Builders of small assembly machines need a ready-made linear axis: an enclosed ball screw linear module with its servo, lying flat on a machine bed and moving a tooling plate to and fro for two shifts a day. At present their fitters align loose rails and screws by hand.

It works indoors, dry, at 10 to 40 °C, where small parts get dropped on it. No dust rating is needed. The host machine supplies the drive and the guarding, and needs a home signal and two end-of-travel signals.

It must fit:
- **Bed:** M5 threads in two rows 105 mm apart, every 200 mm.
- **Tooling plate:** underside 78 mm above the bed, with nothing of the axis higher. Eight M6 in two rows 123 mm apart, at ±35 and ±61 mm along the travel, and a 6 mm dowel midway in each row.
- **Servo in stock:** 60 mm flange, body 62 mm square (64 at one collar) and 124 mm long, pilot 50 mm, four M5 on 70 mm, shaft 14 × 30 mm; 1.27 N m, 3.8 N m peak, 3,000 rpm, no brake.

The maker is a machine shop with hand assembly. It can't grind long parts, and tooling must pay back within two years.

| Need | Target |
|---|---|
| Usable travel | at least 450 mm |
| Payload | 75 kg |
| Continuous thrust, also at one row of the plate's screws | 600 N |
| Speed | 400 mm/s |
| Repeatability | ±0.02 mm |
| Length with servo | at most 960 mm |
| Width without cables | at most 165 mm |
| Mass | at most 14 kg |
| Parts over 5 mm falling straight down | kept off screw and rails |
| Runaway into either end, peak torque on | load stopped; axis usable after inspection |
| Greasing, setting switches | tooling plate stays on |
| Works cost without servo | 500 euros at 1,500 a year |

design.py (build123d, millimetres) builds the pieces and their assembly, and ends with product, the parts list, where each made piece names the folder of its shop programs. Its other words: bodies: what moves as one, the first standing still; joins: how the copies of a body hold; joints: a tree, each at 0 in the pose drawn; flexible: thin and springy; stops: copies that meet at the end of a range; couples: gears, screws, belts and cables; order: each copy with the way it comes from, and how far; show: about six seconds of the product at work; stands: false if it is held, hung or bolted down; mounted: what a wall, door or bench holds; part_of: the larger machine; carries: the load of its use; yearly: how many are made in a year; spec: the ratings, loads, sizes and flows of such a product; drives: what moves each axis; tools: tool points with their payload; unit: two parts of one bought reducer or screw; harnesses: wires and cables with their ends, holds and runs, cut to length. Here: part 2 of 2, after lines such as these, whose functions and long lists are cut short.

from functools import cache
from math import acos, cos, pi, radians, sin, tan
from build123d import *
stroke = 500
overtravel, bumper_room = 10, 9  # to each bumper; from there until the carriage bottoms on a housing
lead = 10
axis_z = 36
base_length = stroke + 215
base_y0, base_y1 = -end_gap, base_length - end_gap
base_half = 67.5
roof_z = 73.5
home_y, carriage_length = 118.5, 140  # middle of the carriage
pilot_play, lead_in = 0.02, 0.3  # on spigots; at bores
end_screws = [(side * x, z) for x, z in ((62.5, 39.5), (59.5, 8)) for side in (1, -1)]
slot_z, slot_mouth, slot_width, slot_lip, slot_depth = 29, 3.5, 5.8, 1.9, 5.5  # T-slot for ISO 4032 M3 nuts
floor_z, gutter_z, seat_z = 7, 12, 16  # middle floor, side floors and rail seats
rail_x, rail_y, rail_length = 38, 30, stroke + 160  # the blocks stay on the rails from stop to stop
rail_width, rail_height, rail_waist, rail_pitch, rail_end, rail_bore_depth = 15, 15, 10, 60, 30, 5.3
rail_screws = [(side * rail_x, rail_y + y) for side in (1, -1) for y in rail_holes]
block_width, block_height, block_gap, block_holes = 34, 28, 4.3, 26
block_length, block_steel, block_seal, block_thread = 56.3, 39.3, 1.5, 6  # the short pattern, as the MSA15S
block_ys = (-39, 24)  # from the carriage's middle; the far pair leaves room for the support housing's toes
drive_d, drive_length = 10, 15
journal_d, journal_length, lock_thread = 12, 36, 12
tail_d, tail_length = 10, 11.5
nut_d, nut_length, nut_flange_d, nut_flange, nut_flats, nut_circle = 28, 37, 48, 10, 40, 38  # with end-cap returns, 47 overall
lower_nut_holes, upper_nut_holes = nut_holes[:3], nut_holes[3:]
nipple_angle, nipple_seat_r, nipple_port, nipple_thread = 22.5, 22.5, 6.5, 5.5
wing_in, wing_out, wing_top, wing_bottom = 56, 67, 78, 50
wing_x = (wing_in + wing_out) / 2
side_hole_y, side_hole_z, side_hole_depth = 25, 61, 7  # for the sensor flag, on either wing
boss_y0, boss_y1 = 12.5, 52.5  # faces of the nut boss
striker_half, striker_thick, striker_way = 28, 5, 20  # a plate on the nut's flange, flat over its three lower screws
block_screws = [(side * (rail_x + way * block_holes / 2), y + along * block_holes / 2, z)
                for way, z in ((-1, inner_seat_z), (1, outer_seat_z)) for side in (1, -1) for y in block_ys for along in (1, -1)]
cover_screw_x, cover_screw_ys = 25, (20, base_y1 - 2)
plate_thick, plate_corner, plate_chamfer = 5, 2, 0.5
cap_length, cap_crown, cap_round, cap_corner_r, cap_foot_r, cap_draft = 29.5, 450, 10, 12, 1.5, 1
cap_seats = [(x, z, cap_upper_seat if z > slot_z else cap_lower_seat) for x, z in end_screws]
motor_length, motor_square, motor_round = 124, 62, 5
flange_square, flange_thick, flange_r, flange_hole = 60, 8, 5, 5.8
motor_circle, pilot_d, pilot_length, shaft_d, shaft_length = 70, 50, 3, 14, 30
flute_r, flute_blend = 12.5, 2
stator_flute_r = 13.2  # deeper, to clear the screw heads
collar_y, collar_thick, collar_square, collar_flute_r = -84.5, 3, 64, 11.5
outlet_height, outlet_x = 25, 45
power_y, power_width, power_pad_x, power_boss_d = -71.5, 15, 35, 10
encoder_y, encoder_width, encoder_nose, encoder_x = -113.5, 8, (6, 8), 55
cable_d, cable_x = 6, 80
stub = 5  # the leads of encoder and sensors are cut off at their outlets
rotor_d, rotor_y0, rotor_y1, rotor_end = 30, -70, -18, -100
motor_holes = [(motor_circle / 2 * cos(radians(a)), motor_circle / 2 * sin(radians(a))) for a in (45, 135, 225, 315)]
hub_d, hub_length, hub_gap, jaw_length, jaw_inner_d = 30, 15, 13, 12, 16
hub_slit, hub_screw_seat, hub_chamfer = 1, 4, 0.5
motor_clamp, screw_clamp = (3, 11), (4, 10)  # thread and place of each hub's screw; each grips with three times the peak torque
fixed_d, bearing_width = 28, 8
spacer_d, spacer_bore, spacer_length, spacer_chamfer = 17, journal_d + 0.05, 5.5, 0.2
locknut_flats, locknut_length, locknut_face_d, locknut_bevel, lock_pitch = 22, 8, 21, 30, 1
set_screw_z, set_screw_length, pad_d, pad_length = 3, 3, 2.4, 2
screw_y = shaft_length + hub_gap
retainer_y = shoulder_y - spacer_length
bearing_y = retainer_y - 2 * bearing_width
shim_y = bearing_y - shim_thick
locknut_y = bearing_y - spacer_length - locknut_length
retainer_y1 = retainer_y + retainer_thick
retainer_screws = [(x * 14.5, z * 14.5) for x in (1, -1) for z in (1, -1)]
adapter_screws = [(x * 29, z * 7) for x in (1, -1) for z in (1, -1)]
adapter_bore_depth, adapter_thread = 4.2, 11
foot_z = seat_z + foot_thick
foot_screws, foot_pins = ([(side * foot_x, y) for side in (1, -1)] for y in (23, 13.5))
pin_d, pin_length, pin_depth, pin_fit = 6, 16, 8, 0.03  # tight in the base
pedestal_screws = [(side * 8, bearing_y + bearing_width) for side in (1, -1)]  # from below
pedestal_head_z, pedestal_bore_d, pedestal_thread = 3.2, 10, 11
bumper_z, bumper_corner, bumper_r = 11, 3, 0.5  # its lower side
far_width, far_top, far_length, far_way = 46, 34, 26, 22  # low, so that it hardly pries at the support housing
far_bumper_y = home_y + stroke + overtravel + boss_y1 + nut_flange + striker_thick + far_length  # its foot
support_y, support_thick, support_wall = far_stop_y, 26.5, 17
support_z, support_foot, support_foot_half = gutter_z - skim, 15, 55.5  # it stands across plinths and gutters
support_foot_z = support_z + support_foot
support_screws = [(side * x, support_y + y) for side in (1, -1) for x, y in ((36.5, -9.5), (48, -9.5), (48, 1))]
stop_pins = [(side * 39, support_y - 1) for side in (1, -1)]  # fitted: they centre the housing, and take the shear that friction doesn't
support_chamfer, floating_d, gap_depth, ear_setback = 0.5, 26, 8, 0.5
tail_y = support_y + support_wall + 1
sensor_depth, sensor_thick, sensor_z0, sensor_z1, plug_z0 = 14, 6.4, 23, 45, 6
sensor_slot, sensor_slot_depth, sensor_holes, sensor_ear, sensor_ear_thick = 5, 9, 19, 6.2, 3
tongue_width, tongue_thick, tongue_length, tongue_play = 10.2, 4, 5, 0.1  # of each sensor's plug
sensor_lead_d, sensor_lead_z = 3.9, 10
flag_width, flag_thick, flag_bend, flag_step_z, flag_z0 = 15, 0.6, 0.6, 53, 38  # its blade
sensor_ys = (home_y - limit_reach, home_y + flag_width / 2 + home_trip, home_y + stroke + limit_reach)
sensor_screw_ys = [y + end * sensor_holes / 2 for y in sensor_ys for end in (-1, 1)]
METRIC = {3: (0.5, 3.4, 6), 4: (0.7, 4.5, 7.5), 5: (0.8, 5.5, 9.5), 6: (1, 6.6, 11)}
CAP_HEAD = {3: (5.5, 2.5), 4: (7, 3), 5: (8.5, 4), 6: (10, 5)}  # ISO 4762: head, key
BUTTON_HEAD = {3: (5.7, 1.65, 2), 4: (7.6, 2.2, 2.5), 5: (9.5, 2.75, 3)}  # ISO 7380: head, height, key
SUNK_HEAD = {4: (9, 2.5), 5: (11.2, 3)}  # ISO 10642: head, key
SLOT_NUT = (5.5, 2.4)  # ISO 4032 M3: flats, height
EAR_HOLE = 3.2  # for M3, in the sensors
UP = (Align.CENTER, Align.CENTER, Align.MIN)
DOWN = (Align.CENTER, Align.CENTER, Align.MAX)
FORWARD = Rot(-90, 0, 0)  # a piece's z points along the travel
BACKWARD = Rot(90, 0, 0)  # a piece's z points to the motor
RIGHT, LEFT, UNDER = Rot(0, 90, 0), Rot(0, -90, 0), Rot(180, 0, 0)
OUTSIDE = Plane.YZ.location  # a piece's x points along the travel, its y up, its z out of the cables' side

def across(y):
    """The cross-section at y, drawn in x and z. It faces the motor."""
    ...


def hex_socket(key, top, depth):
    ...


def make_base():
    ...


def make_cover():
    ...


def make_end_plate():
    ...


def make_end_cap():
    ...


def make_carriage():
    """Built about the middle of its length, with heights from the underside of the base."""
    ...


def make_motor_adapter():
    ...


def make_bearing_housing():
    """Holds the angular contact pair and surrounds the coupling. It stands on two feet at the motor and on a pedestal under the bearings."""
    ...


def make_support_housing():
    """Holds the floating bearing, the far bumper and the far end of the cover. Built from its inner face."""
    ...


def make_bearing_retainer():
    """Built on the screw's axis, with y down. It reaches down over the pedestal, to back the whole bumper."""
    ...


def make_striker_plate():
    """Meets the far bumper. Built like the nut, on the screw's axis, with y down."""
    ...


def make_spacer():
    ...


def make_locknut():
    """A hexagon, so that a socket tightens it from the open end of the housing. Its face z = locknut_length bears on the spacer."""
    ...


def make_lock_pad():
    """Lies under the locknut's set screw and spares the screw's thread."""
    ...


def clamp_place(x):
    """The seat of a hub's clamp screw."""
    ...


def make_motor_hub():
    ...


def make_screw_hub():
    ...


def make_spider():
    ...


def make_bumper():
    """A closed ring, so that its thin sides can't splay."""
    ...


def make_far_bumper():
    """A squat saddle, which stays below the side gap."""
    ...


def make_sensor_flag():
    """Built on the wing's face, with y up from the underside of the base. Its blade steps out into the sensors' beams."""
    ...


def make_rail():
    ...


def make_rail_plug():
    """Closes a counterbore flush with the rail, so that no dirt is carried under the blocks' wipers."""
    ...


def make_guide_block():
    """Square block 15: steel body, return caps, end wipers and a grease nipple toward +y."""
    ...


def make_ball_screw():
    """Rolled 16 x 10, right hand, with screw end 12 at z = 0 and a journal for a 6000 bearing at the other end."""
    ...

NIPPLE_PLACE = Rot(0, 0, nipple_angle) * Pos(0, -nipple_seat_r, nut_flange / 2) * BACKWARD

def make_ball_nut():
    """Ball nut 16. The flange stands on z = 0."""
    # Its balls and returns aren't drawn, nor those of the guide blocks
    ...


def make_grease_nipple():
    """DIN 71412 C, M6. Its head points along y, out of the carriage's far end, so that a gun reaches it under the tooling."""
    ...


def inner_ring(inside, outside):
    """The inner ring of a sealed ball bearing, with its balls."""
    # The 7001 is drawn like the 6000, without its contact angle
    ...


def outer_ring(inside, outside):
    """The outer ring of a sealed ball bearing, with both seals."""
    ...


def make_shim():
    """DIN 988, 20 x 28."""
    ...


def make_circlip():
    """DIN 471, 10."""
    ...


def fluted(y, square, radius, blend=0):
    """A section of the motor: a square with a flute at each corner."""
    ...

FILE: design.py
def rotor(play):
    with BuildPart() as part:
        with BuildSketch():
            shaft, core = shaft_d / 2 + play, rotor_d / 2 + 10 * play
            Polygon((0, rotor_end - play), (shaft, rotor_end - play), (shaft, rotor_y0 - play), (core, rotor_y0 - play), (core, rotor_y1 + play),
                    (shaft, rotor_y1 + play), (shaft, shaft_length - 0.5), (shaft - 0.5, shaft_length), (0, shaft_length), align=None)
        revolve(axis=Axis.Y)
    return part.part


def make_motor_shaft():
    return rotor(0)


def make_motor_case():
    """Servo 60, built from the middle of its mounting face; the shaft points to +y."""
    with BuildPart() as encoder_cover:
        extrude(fluted(collar_y, motor_square, flute_r), amount=motor_length + collar_y)
        fillet(encoder_cover.faces().sort_by(Axis.Y)[0].edges(), motor_round)
        extrude(fluted(collar_y, motor_square, flute_r, flute_blend), amount=motor_length + collar_y, mode=Mode.INTERSECT)
    with BuildPart() as case:
        with BuildSketch(across(0)):
            RectangleRounded(flange_square, flange_square, flange_r)
            with Locations(*motor_holes):
                Circle(flange_hole / 2, mode=Mode.SUBTRACT)
        extrude(amount=flange_thick)
        extrude(fluted(-flange_thick, motor_square, stator_flute_r, flute_blend), amount=-collar_y - flange_thick)
        add(encoder_cover.part)
        extrude(fluted(collar_y, collar_square, collar_flute_r), amount=collar_thick / 2, both=True)
        with Locations(FORWARD):
            Cylinder((pilot_d - pilot_play) / 2, pilot_length, align=UP)
        with Locations(Pos(0, encoder_y, 0) * RIGHT):
            Box(outlet_height, encoder_width, outlet_x, align=UP)
            Box(encoder_nose[1], encoder_nose[0], encoder_x, align=UP)
        with Locations(Pos(0, power_y, 0) * RIGHT):
            Box(outlet_height, power_width, power_pad_x, align=UP)
            Cylinder(power_boss_d / 2, outlet_x, align=UP)
        add(rotor(0.04), mode=Mode.SUBTRACT)
    return case.part


def make_slot_sensor():
    """Built on the base's side, with y up from its underside. The flag passes along x; the socket opens downward."""
    with BuildPart() as sensor:
        with BuildSketch():
            with Locations((0, slot_z)):
                SlotCenterToCenter(sensor_holes, sensor_ear)
                with GridLocations(sensor_holes, 0, 2, 1):
                    Circle(EAR_HOLE / 2, mode=Mode.SUBTRACT)
        extrude(amount=sensor_ear_thick)
        with Locations((0, sensor_z0)):
            Box(sensor_thick, sensor_z1 - sensor_z0, sensor_depth, align=(Align.CENTER, Align.MIN, Align.MIN))
        with Locations((0, sensor_z1, sensor_depth / 2)):
            Box(sensor_thick, sensor_slot_depth, sensor_slot, align=(Align.CENTER, Align.MAX, Align.CENTER), mode=Mode.SUBTRACT)
        with Locations((0, sensor_z0, sensor_depth / 2)):
            Box(tongue_thick, tongue_length + tongue_play, tongue_width, align=(Align.CENTER, Align.MIN, Align.CENTER), mode=Mode.SUBTRACT)
    return sensor.part


def make_sensor_plug():
    """Built like its sensor. The lead leaves at the side, clear of the host's mounting face."""
    with BuildPart() as plug:
        with Locations((0, plug_z0)):
            Box(sensor_thick, sensor_z0 - plug_z0, sensor_depth, align=(Align.CENTER, Align.MIN, Align.MIN))
        with Locations((0, sensor_z0, sensor_depth / 2)):
            Box(tongue_thick, tongue_length, tongue_width, align=(Align.CENTER, Align.MIN, Align.CENTER))
    return plug.part


def shank(d, length):
    Cylinder(d / 2, length - 0.12 * d, align=DOWN)
    with Locations((0, 0, -length)):
        Cone(0.38 * d, d / 2, 0.12 * d, align=UP)


def cap_screw(d, length):
    """ISO 4762."""
    head, key = CAP_HEAD[d]
    with BuildPart() as screw:
        Cylinder(head / 2, d, align=UP)
        chamfer(screw.edges().group_by(Axis.Z)[-1], 0.1 * d)
        shank(d, length)
        hex_socket(key, d, 0.55 * d)
    return screw.part


def button_screw(d, length):
    """ISO 7380."""
    head, height, key = BUTTON_HEAD[d]
    with BuildPart() as screw:
        with BuildSketch(Plane.XZ):
            with BuildLine():
                rim = Polyline((0.75 * key, height), (0, height), (0, 0), (head / 2, 0), (head / 2, 0.15 * height))
                RadiusArc(rim @ 0, rim @ 1, d)
            make_face()
        revolve(axis=Axis.Z)
        shank(d, length)
        hex_socket(key, height, 0.6 * height)
    return screw.part


def sunk_screw(d, length):
    """ISO 10642."""
    head, key = SUNK_HEAD[d]
    rim = head / 2 - 0.02
    with BuildPart() as screw:
        Cone(d / 2, rim, rim - d / 2, align=DOWN)
        shank(d, length)
        hex_socket(key, 0, 0.45 * d)
    return screw.part


def make_set_screw():
    """ISO 4026, M3."""
    with BuildPart() as screw:
        shank(3, set_screw_length)
        hex_socket(1.5, 0, 1.6)
    return screw.part


def make_slot_nut():
    """ISO 4032, M3."""
    flats, height = SLOT_NUT
    with BuildPart() as nut:
        with BuildSketch():
            RegularPolygon(flats / 2, 6, major_radius=False)
        extrude(amount=height)
        with BuildSketch(Plane.XZ):
            Polygon((1.5, 0), (flats / 2, 0), (flats / 2 + 1, 0.8), (flats / 2 + 1, height - 0.8), (flats / 2, height), (1.5, height), align=None)
        revolve(axis=Axis.Z, mode=Mode.INTERSECT)
    return nut.part


def make_dowel():
    """ISO 2338."""
    with BuildPart() as pin:
        Cylinder(pin_d / 2, pin_length, align=UP)
        chamfer(pin.edges().filter_by(GeomType.CIRCLE), 0.1 * pin_d)
    return pin.part


def on_axis(y):
    """On the screw's axis, with z along the travel."""
    return Pos(0, y, axis_z) * FORWARD


nut_place = on_axis(home_y + boss_y1)
hub_places = [on_axis(shaft_length), Pos(0, screw_y, axis_z) * BACKWARD * Rot(0, 0, 180)]
pad_place = Pos(0, locknut_y + set_screw_z, axis_z + journal_d / 2)

if __name__ == "__main__":
    rail, block, spacer = make_rail(), make_guide_block(), make_spacer()
    dowel, plug = make_dowel(), make_rail_plug()
    sensor, sensor_plug, slot_nut = make_slot_sensor(), make_sensor_plug(), make_slot_nut()
    fixed_inner, fixed_outer = inner_ring(journal_d, fixed_d), outer_ring(journal_d, fixed_d)
    m3x12, m4x12, m4x20, m5x6, m5x16, m5x20, m6x25 = (cap_screw(*size) for size in ((3, 12), (4, 12), (4, 20), (5, 6), (5, 16), (5, 20), (6, 25)))
    button3x8, button4x12, button4x16, button4x30, button5x12 = (button_screw(*size) for size in ((3, 8), (4, 12), (4, 16), (4, 30), (5, 12)))
    sunk4x10, sunk4x16, sunk5x25 = (sunk_screw(*size) for size in ((4, 10), (4, 16), (5, 25)))
    assembly = Compound(children=[
        Location() * make_base(),  # Base-1
        Location() * make_cover(),  # Cover-1
        Pos(0, base_y0, 0) * make_end_plate(),  # End plate-1
        Pos(0, base_y1, 0) * FORWARD * Rot(0, 0, 180) * make_end_cap(),  # End cap-1
        Pos(0, home_y, 0) * make_carriage(),  # Carriage-1
        Location() * make_motor_adapter(),  # Motor adapter-1
        Location() * make_bearing_housing(),  # Bearing housing-1
        Pos(0, support_y, 0) * make_support_housing(),  # Support housing-1
        on_axis(retainer_y) * make_bearing_retainer(),  # Bearing retainer-1
        *[on_axis(y) * spacer for y in (retainer_y, bearing_y - spacer_length)],  # Spacer
        on_axis(locknut_y) * make_locknut(),  # Locknut-1
        pad_place * make_lock_pad(),  # Lock pad-1
        hub_places[0] * make_motor_hub(),  # Motor hub-1
        hub_places[1] * make_screw_hub(),  # Screw hub-1
        on_axis(shaft_length + hub_gap / 2) * make_spider(),  # Spider-1
        Pos(0, retainer_y1, 0) * FORWARD * Rot(0, 0, 180) * make_bumper(),  # Bumper-1
        Pos(0, far_bumper_y, 0) * BACKWARD * make_far_bumper(),  # Far bumper-1
        nut_place * Pos(0, 0, nut_flange) * make_striker_plate(),  # Striker plate-1
        Pos(wing_out, home_y, 0) * OUTSIDE * make_sensor_flag(),  # Sensor flag-1
        *[Pos(side * rail_x, rail_y, seat_z) * rail for side in (1, -1)],  # Rail
        *[Pos(side * rail_x, home_y + y, seat_z) * Rot(0, 0, turn) * block for y, turn in zip(block_ys, (180, 0)) for side in (1, -1)],  # Guide block
        on_axis(screw_y) * make_ball_screw(),  # Ball screw-1
        nut_place * make_ball_nut(),  # Ball nut-1
        nut_place * NIPPLE_PLACE * make_grease_nipple(),  # Grease nipple-1
        *[on_axis(bearing_y + k * bearing_width) * fixed_inner for k in (1, 0)],  # Fixed bearing inner
        *[on_axis(bearing_y + k * bearing_width) * fixed_outer for k in (1, 0)],  # Fixed bearing outer
        on_axis(shim_y) * make_shim(),  # Shim-1
        on_axis(tail_y) * inner_ring(tail_d, floating_d),  # Floating bearing inner-1
        on_axis(tail_y) * outer_ring(tail_d, floating_d),  # Floating bearing outer-1
        on_axis(tail_y + bearing_width) * make_circlip(),  # Circlip-1
        Pos(0, 0, axis_z) * make_motor_case(),  # Motor case-1
        Pos(0, 0, axis_z) * make_motor_shaft(),  # Motor shaft-1
        *[Pos(base_half, y, 0) * OUTSIDE * sensor for y in sensor_ys],  # Slot sensor
        *[Pos(base_half, y, 0) * OUTSIDE * sensor_plug for y in sensor_ys],  # Sensor plug
        *[Pos(x, y, seat_z - pin_depth) * dowel for x, y in foot_pins],  # Dowel
        *[Pos(x, y, support_z - pin_depth) * dowel for x, y in stop_pins],  # Stop pin
        *[Pos(x, y, seat_z + rail_height - rail_bore_depth) * m4x20 for x, y in rail_screws],  # Rail screw
        *[Pos(x, y, seat_z + rail_height) * plug for x, y in rail_screws],  # Rail plug
        *[Pos(x, home_y + y, z) * m4x20 for x, y, z in block_screws[:8]],  # Inner block screw
        *[Pos(x, home_y + y, z) * m4x12 for x, y, z in block_screws[8:]],  # Outer block screw
        *[nut_place * Pos(x, y, nut_flange) * m5x20 for x, y in upper_nut_holes],  # Nut screw
        *[nut_place * Pos(x, y, nut_flange + striker_thick) * sunk5x25 for x, y in lower_nut_holes],  # Striker screw
        *[Pos(x, y, foot_z) * m5x20 for x, y in foot_screws],  # Housing screw
        *[Pos(x, y, pedestal_head_z) * UNDER * button5x12 for x, y in pedestal_screws],  # Pedestal screw
        *[Pos(x, y, support_foot_z) * m6x25 for x, y in support_screws],  # Support screw
        *[on_axis(retainer_y1) * Pos(x, y) * sunk4x16 for x, y in retainer_screws],  # Retainer screw
        *[Pos(x, adapter_bore_depth, axis_z + z) * BACKWARD * m4x12 for x, z in adapter_screws],  # Adapter screw
        *[Pos(x, -flange_thick, axis_z + z) * BACKWARD * m5x16 for x, z in motor_holes],  # Motor screw
        hub_places[0] * clamp_place(motor_clamp[1]) * m3x12,  # Clamp screw-1
        hub_places[1] * clamp_place(screw_clamp[1]) * m4x12,  # Large clamp screw-1
        pad_place * Pos(0, 0, pad_length + set_screw_length) * make_set_screw(),  # Set screw-1
        *[Pos(wing_out + flag_thick, home_y + end * side_hole_y, side_hole_z) * OUTSIDE * m5x6 for end in (-1, 1)],  # Flag screw
        *[Pos(base_half + sensor_ear_thick, y, slot_z) * OUTSIDE * button3x8 for y in sensor_screw_ys],  # Sensor screw
        *[Pos(base_half - slot_lip - SLOT_NUT[1], y, slot_z) * OUTSIDE * slot_nut for y in sensor_screw_ys],  # Slot nut
        *[Pos(x, base_y0 - plate_thick, z) * BACKWARD * button4x16 for x, z in end_screws],  # Plate screw
        *[Pos(x, base_y1 + seat, z) * FORWARD * button4x30 for x, z, seat in cap_seats[:2]],  # Cap screw
        *[Pos(x, base_y1 + seat, z) * FORWARD * button4x12 for x, z, seat in cap_seats[2:]],  # Short cap screw
        *[Pos(side * cover_screw_x, y, roof_z) * sunk4x10 for y in cover_screw_ys for side in (1, -1)],  # Cover screw
    ])


def copies(name, count, first=1):
    return [f"{name}-{k}" for k in range(first, first + count)]


def put(names, way, travel):
    return {"put": [names] if isinstance(names, str) else names, "from": way, "travel": travel}


def made(folder, material, finish, **more):
    return {"folder": folder, "material": material, "finish": finish, **more}


def thread(male, d, pitch, start, end):
    return {"male": male, "d": d, "pitch": pitch, "from": list(start), "to": list(end)}


def clamp_thread(d, x):
    """In a coupling hub, from the slit to the rim."""
    return thread(False, d, METRIC[d][0], (x, hub_slit / 2, -hub_length / 2), (x, hub_d / 2 * sin(acos(2 * x / hub_d)), -hub_length / 2))


def lead_out(name, unit, at, length, kind, d, cores):
    """A short cable out of the motor or a sensor's plug, which goes on to the host's cabinet."""
    x, y, z = at
    return {"name": name,
            "ends": {"unit": {**unit, "at": [x, y, z], "out": [1, 0, 0]}, "host": {"by": "open", "at": [x + length, y, z], "out": [-1, 0, 0]}},
            "runs": [["unit", length, "host"]],
            "cables": [{"kind": kind, "d": d, "from": "unit", "to": "host",
                        "cores": [[net, str(k), str(k), colour, amps] for k, (net, colour, amps) in enumerate(cores, 1)]}]}


ABOVE, BELOW, MOTOR_END, FAR_END, CABLE_SIDE = [0, 0, 1], [0, 0, -1], [0, -1, 0], [0, 1, 0], [1, 0, 0]
ANODISED = "#f2f2f0 anodised aluminium"
BALL_SCREW = "ball screw 16 x 10 C7, rolled, with flange nut"
FIXED_BEARING = "sealed angular contact ball bearing 7001, 12 x 28 x 8"
FLOATING_BEARING = "sealed ball bearing 6000-2RS, 10 x 26 x 8"
COUPLING = "backlash-free jaw coupling size 14"
MOTOR_OUTLET = {"on": "Motor case-1", "by": "lead"}
MOTOR = "AC servo motor 60 mm, 200 V 400 W, 1.27 N m, 3000 rpm, with encoder"
payload_kg = 88  # lying flat: the motor has no brake
rated_torque, peak_torque, motor_rpm, efficiency = 1270, 3800, 3000, 0.9  # N mm
rated_thrust, peak_thrust = (int(2 * pi * torque * efficiency / lead) for torque in (rated_torque, peak_torque))
top_speed = motor_rpm / 60 * lead
runaway_force = 10200  # on the far bumper, with the peak thrust still on
sensor_signals = {"Near limit": "LIMIT-", "Home": "HOME", "Far limit": "LIMIT+"}

product = {
    "name": "Enclosed ball screw linear module",
    "yearly": 1500,
    "pieces": {
        "Base": made("base", "aluminium 6063-T6", ANODISED),
        "Cover": made("cover", "aluminium 6063-T6", ANODISED),
        "Carriage": made("carriage", "aluminium 6063-T6", ANODISED),
        "End plate": made("end_plate", "aluminium 6061-T6", ANODISED),
        "End cap": made("end_cap", "ABS", "#a3a39a plastic"),
        "Motor adapter": made("motor_adapter", "aluminium 6061-T6", ANODISED),
        "Bearing housing": made("bearing_housing", "aluminium 6061-T6", ANODISED),
        "Support housing": made("support_housing", "aluminium 6061-T6", ANODISED),
        "Bearing retainer": made("bearing_retainer", "steel C45", "blackened steel"),
        "Spacer": made("spacer", "steel C45", "blackened steel"),
        "Locknut": made("locknut", "steel C45", "blackened steel", threads=[thread(False, journal_d, lock_pitch, (0, 0, 0), (0, 0, locknut_length))]),
        "Lock pad": made("lock_pad", "brass C360", "brass"),
        "Bumper": made("bumper", "rubber PU", "black rubber"),
        "Far bumper": made("far_bumper", "rubber PU", "black rubber"),
        "Striker plate": made("striker_plate", "steel C45", "blackened steel"),
        "Sensor flag": made("sensor_flag", "steel DC01", "zinc steel"),
        "Motor hub": {"bought": f"clamp hub, bore {shaft_d} H7, of {COUPLING}", "material": "aluminium", "finish": "aluminium", "grams": 25,
                      "threads": [clamp_thread(*motor_clamp)]},
        "Screw hub": {"bought": f"clamp hub, bore {drive_d} H7, of {COUPLING}", "material": "aluminium", "finish": "aluminium", "grams": 28,
                      "threads": [clamp_thread(*screw_clamp)]},
        "Spider": {"bought": f"spider, 98 Shore A, of {COUPLING}", "material": "TPU", "finish": "#c0281e plastic", "grams": 4},
        "Rail": {"bought": f"profile rail size 15, {rail_length} long", "material": "hardened shaft steel", "finish": "steel", "grams": 960},
        "Rail plug": {"bought": "rail hole cap for M4, 7.65 x 1.1", "material": "acetal (POM)", "finish": "black plastic", "grams": 0.07},
        "Guide block": {"bought": "linear guide block size 15, square, with wipers and nipple", "material": "steel", "finish": "steel", "grams": 180,
                        "threads": [thread(False, 4, 0.7, (x, y, block_height), (x, y, block_height - block_thread))
                                    for x in (block_holes / 2, -block_holes / 2) for y in (block_holes / 2, -block_holes / 2)]},
        "Ball screw": {"bought": BALL_SCREW, "material": "hardened shaft steel", "finish": "steel", "grams": 955,
                       "threads": [thread(True, journal_d, lock_pitch, (0, 0, drive_length), (0, 0, drive_length + lock_thread))]},
        "Ball nut": {"bought": BALL_SCREW, "material": "steel", "finish": "steel", "grams": 210,
                     "threads": [thread(False, 6, 1, NIPPLE_PLACE.position, (NIPPLE_PLACE * Pos(0, 0, -nipple_port)).position)]},
        "Grease nipple": {"bought": "grease nipple DIN 71412 C M6, 90 degrees", "material": "steel", "finish": "zinc steel", "grams": 9,
                          "threads": [thread(True, 6, 1, (0, 0, 0), (0, 0, -nipple_thread))]},
        "Fixed bearing inner": {"bought": FIXED_BEARING, "material": "bearing steel 100Cr6", "finish": "steel", "grams": 9},
        "Fixed bearing outer": {"bought": FIXED_BEARING, "material": "bearing steel 100Cr6", "finish": "steel", "grams": 12},
        "Floating bearing inner": {"bought": FLOATING_BEARING, "material": "bearing steel 100Cr6", "finish": "steel", "grams": 8},
        "Floating bearing outer": {"bought": FLOATING_BEARING, "material": "bearing steel 100Cr6", "finish": "steel", "grams": 11},
        "Shim": {"bought": "shim ring DIN 988 20 x 28 x 0.5", "material": "steel", "finish": "steel", "grams": 1.2},
        "Circlip": {"bought": "circlip DIN 471 10 x 1", "material": "spring steel", "finish": "blackened steel", "grams": 0.4, "flexible": True},
        "Motor case": {"bought": MOTOR, "material": "aluminium", "finish": "#161614 paint", "grams": 1050},
        "Motor shaft": {"bought": MOTOR, "material": "steel", "finish": "steel", "grams": 350},
        "Slot sensor": {"bought": "slot photo sensor, T-shaped, 5 mm gap, NPN, 24 V 15 mA", "material": "PBT-GF30", "finish": "#7b7b74 plastic", "grams": 3},
        "Sensor plug": {"bought": "plug for slot photo sensor, 4 poles at 2.54", "material": "PA6", "finish": "#7b7b74 plastic", "grams": 2},
        "Dowel": {"bought": "ISO2338 6x16"},
        "Stop pin": {"bought": "ISO2338 6x16"},
        "Rail screw": {"bought": "ISO4762 M4x20"},
        "Inner block screw": {"bought": "ISO4762 M4x20"},
        "Outer block screw": {"bought": "ISO4762 M4x12"},
        "Nut screw": {"bought": "ISO4762 M5x20"},
        "Striker screw": {"bought": "ISO10642 M5x25"},
        "Housing screw": {"bought": "ISO4762 M5x20"},
        "Pedestal screw": {"bought": "ISO7380 M5x12"},
        "Support screw": {"bought": "ISO4762 M6x25"},
        "Retainer screw": {"bought": "ISO10642 M4x16"},
        "Adapter screw": {"bought": "ISO4762 M4x12"},
        "Motor screw": {"bought": "ISO4762 M5x16", "finish": "zinc steel"},
        "Clamp screw": {"bought": "ISO4762 M3x12"},
        "Large clamp screw": {"bought": "ISO4762 M4x12"},
        "Set screw": {"bought": "ISO4026 M3x3"},
        "Flag screw": {"bought": "ISO4762 M5x6", "finish": "zinc steel"},
        "Sensor screw": {"bought": "ISO7380 M3x8", "finish": "zinc steel"},
        "Slot nut": {"bought": "ISO4032 M3"},
        "Plate screw": {"bought": "ISO7380 M4x16", "finish": "zinc steel"},
        "Cap screw": {"bought": "ISO7380 M4x30", "finish": "zinc steel"},
        "Short cap screw": {"bought": "ISO7380 M4x12", "finish": "zinc steel"},
        "Cover screw": {"bought": "ISO10642 M4x10", "finish": "blackened steel"},
    },
    "bodies": {
        "frame": ["Base-1"],
        "carriage": ["Carriage-1", "Ball nut-1", "Grease nipple-1", "Sensor flag-1", *copies("Guide block", 4), *copies("Inner block screw", 8),
                     *copies("Outer block screw", 8), "Striker plate-1", *copies("Nut screw", 3), *copies("Striker screw", 3), *copies("Flag screw", 2)],
        "spindle": ["Ball screw-1", "Motor shaft-1", "Motor hub-1", "Screw hub-1", "Spider-1", "Locknut-1", "Lock pad-1", "Set screw-1", "Circlip-1",
                    "Floating bearing inner-1", *copies("Fixed bearing inner", 2), *copies("Spacer", 2), "Clamp screw-1", "Large clamp screw-1"],
    },
    # The shim, the outer rings and the spacers are clamped, the spider is shut in, and the blocks are captive on their rails
    "joins": [["Motor hub-1", "Motor shaft-1", "clamp"], ["Screw hub-1", "Ball screw-1", "clamp"],
              *[[ring, "Ball screw-1", "press"] for ring in ("Floating bearing inner-1", *copies("Fixed bearing inner", 2))],
              *[[plug, "Rail-1" if x > 0 else "Rail-2", "press"] for plug, (x, _) in zip(copies("Rail plug", len(rail_screws)), rail_screws)],
              *[[pin, "Base-1", "press"] for pin in copies("Dowel", 2) + copies("Stop pin", 2)],
              ["Bumper-1", "Bearing retainer-1", "press"], ["Far bumper-1", "Support housing-1", "press"]],
    "joints": [
        {"name": "travel", "type": "slide", "on": "frame", "moves": "carriage", "at": [0, home_y, axis_z], "axis": [0, 1, 0],
         "range": [-overtravel, stroke + overtravel]},
        {"name": "screw", "type": "hinge", "on": "frame", "moves": "spindle", "at": [0, bearing_y + bearing_width, axis_z], "axis": [0, -1, 0]}],
    "stops": [{"joint": "travel", "at": -overtravel, "between": ["Carriage-1", "Bumper-1"]},
              {"joint": "travel", "at": stroke + overtravel, "between": ["Striker plate-1", "Far bumper-1"]}],
    "couples": [{"follows": "screw", "drive": "travel", "ratio": 360 / lead, "between": ["Ball screw-1", "Ball nut-1"], "unit": True}],
    "drives": [{"joint": "travel", "by": ["Motor case-1", "Motor shaft-1"], "rated": rated_thrust, "peak": peak_thrust, "speed": top_speed, "brake": False}],
    "tools": [{"on": "Carriage-1", "at": [0, home_y, wing_top], "payload_kg": payload_kg}],
    "carries": [{"on": ["Carriage-1"], "newtons": round(9.81 * payload_kg)}],
    # The side gaps stay open: the host guards the path of the wings
    "stands": False,
    "mounted": ["Base-1"],
    "part_of": "automation machine",

    # Supplies, all from the host's cabinet:
    #   servo drive, three phases of 200 V, 2.8 A, and earth -> motor, by the cable "Motor power"; the drive trips on overload and at the host's stop button
    #   servo drive, 5 V, 0.15 A, and a serial pair -> encoder, by the cable "Encoder"
    #   controller, 24 V fused at 0.5 A, 15 mA and one input each -> near limit, home and far limit sensors, by a plug and a cable of that name
    #   MODE goes to 24 V there, so that a sensor conducts while its beam is clear: a broken lead stops the axis
    # All five leads run on to the host, which lays them; they are drawn cut off
    "harnesses": [
        lead_out("Motor power", MOTOR_OUTLET, (outlet_x, power_y, axis_z), cable_x - outlet_x, "4x0.5 cable", cable_d,
                 [("U", "red", 2.8), ("V", "white", 2.8), ("W", "black", 2.8), ("PE", "green-yellow", 0)]),
        lead_out("Encoder", MOTOR_OUTLET, (encoder_x, encoder_y, axis_z), stub, "4x0.34 screened cable", cable_d,
                 [("+5V", "red", 0.15), ("GND", "black", 0.15), ("SD+", "blue", 0.02), ("SD-", "violet", 0.02)]),
        *[lead_out(name, {"on": f"Slot sensor-{k}", "drawn": f"Sensor plug-{k}", "by": "KK 4"}, (base_half + sensor_depth, y, sensor_lead_z), stub,
                   "4x0.14 cable", sensor_lead_d, [("+24V", "brown", 0.015), ("MODE", "pink", 0), (signal, "black", 0.01), ("0V", "blue", 0.025)])
          for k, (y, (name, signal)) in enumerate(zip(sensor_ys, sensor_signals.items()), 1)]],
    # The nut's six screws stay loose until the drive is down, and are tightened with the carriage near the fixed end, the lowest with a bit ratchet.
    # Tightening, N m: locknut 12, M6 10, M5 6, pedestal and flag 3, M4 3, clamps 1.8 and 3.5 (grade 12.9), cover 2, sensors 0.4, end cap 0.3.
    # What turns or travels, and the motor's screws, get medium thread locker; the end cap's screws have a nylon patch.
    "order": [
        {"put": ["Base-1"]},
        put(copies("Rail", 2), ABOVE, 40), put(copies("Rail screw", len(rail_screws)), ABOVE, 50),
        put(copies("Rail plug", len(rail_screws)), ABOVE, 25),
        put(copies("Dowel", 2) + copies("Stop pin", 2), ABOVE, 45),
        put("End plate-1", MOTOR_END, 20), put(copies("Plate screw", 4), MOTOR_END, 25),
        put(copies("Guide block", 2), FAR_END, base_length), put(copies("Guide block", 2, 3), FAR_END, base_length),
        {"group": "fixed end", "steps": [
            {"put": ["Bearing housing-1"]}, put("Shim-1", FAR_END, 25),
            put(["Fixed bearing inner-2", "Fixed bearing outer-2"], FAR_END, 25), put(["Fixed bearing inner-1", "Fixed bearing outer-1"], FAR_END, 20),
            put("Bearing retainer-1", FAR_END, 15), put(copies("Retainer screw", 4), FAR_END, 25), put("Bumper-1", FAR_END, 15)]},
        {"group": "floating end", "steps": [{"put": ["Support housing-1"]}, put("Far bumper-1", MOTOR_END, 45)]},
        {"group": "drive", "steps": [
            {"put": ["Ball screw-1", "Ball nut-1"]},
            put("Grease nipple-1", [sin(radians(nipple_angle)), 0, cos(radians(nipple_angle))], 15),
            put("Carriage-1", MOTOR_END, 160), put(copies("Nut screw", 3), FAR_END, 30),
            put("Striker plate-1", BELOW, 30), put(copies("Striker screw", 3), FAR_END, 30),
            put("Spacer-1", MOTOR_END, 60), put("@fixed end", MOTOR_END, 85), put("Spacer-2", MOTOR_END, 75), put("Locknut-1", MOTOR_END, 70),
            put("Lock pad-1", ABOVE, 45), put("Set screw-1", ABOVE, 45), put("Screw hub-1", MOTOR_END, 55), put("Large clamp screw-1", ABOVE, 55),
            put("Motor adapter-1", MOTOR_END, 30), put(copies("Adapter screw", 4), MOTOR_END, 25),
            put("@floating end", FAR_END, 50), put(["Floating bearing inner-1", "Floating bearing outer-1"], FAR_END, 20), put("Circlip-1", FAR_END, 10)]},
        put("@drive", ABOVE, 80),
        put([*copies("Inner block screw", 8), *copies("Outer block screw", 8)], ABOVE, 45),
        put([*copies("Housing screw", 2), *copies("Support screw", len(support_screws))], ABOVE, 75), put(copies("Pedestal screw", 2), BELOW, 20),
        put("Spider-1", MOTOR_END, 55),
        {"group": "motor", "steps": [{"put": ["Motor case-1", "Motor shaft-1"]}, put("Motor hub-1", FAR_END, 20)]},
        put("@motor", MOTOR_END, 55),
        *[{"put": [f"Motor screw-{k}"], "path": [[0, -20, 0], [x, 0, z]]} for k, (x, z) in enumerate(motor_holes, 1)],
        put("Clamp screw-1", ABOVE, 55),
        put("End cap-1", FAR_END, 20), put([*copies("Cap screw", 2), *copies("Short cap screw", 2)], FAR_END, 50),
        put("Cover-1", ABOVE, 25), put(copies("Cover screw", 4), ABOVE, 20),
        put(copies("Slot nut", 6), MOTOR_END, base_length), put(copies("Slot sensor", 3), CABLE_SIDE, 20), put(copies("Sensor screw", 6), CABLE_SIDE, 20),
        put(copies("Sensor plug", 3), BELOW, tongue_length + 0.5), put("Sensor flag-1", ABOVE, 45), put(copies("Flag screw", 2), CABLE_SIDE, 15)],
    "show": [{"move": {"travel": stroke}, "seconds": 2}, {"move": {"travel": stroke / 2}, "seconds": 1},
             {"move": {"travel": 0.7 * stroke}, "seconds": 1}, {"move": {"travel": 0}, "seconds": 2}],
    "spec": {
        "size": [motor_length + base_y1 + cap_length, 2 * base_half + sensor_depth, wing_top],
        "grams": 11000,
        "volts": 200, "watts": 400,
        "work": [{"drive": "travel", "by": "motor", "out": "travel", "travel": stroke, "newtons": 680, "rated": rated_thrust}],
        "loads": [{"on": "Carriage-1", "newtons": rated_thrust, "way": [0, 1, 0], "at": [wing_x, home_y, wing_top]},
                  {"on": "Support housing-1", "newtons": runaway_force, "way": FAR_END, "at": [0, far_bumper_y, (bumper_z + far_top) / 2]}],
        "mates": [["Motor adapter-1", "servo 60 input", [0, 0, axis_z], MOTOR_END],
                  ["Base-1", "rail bed 15"], ["Carriage-1", "square block 15 table"],
                  ["Carriage-1", "nut housing 16", [0, home_y + boss_y1, axis_z], FAR_END],
                  ["Ball screw-1", "screw end 12"], ["Bearing housing-1", "housing seat 7001"],
                  ["Support housing-1", "housing seat 6000"], ["Motor hub-1", "jaw hub 14"], ["Screw hub-1", "jaw hub 14"],
                  ["Carriage-1", "M6"], ["Base-1", "M6"]]},
}
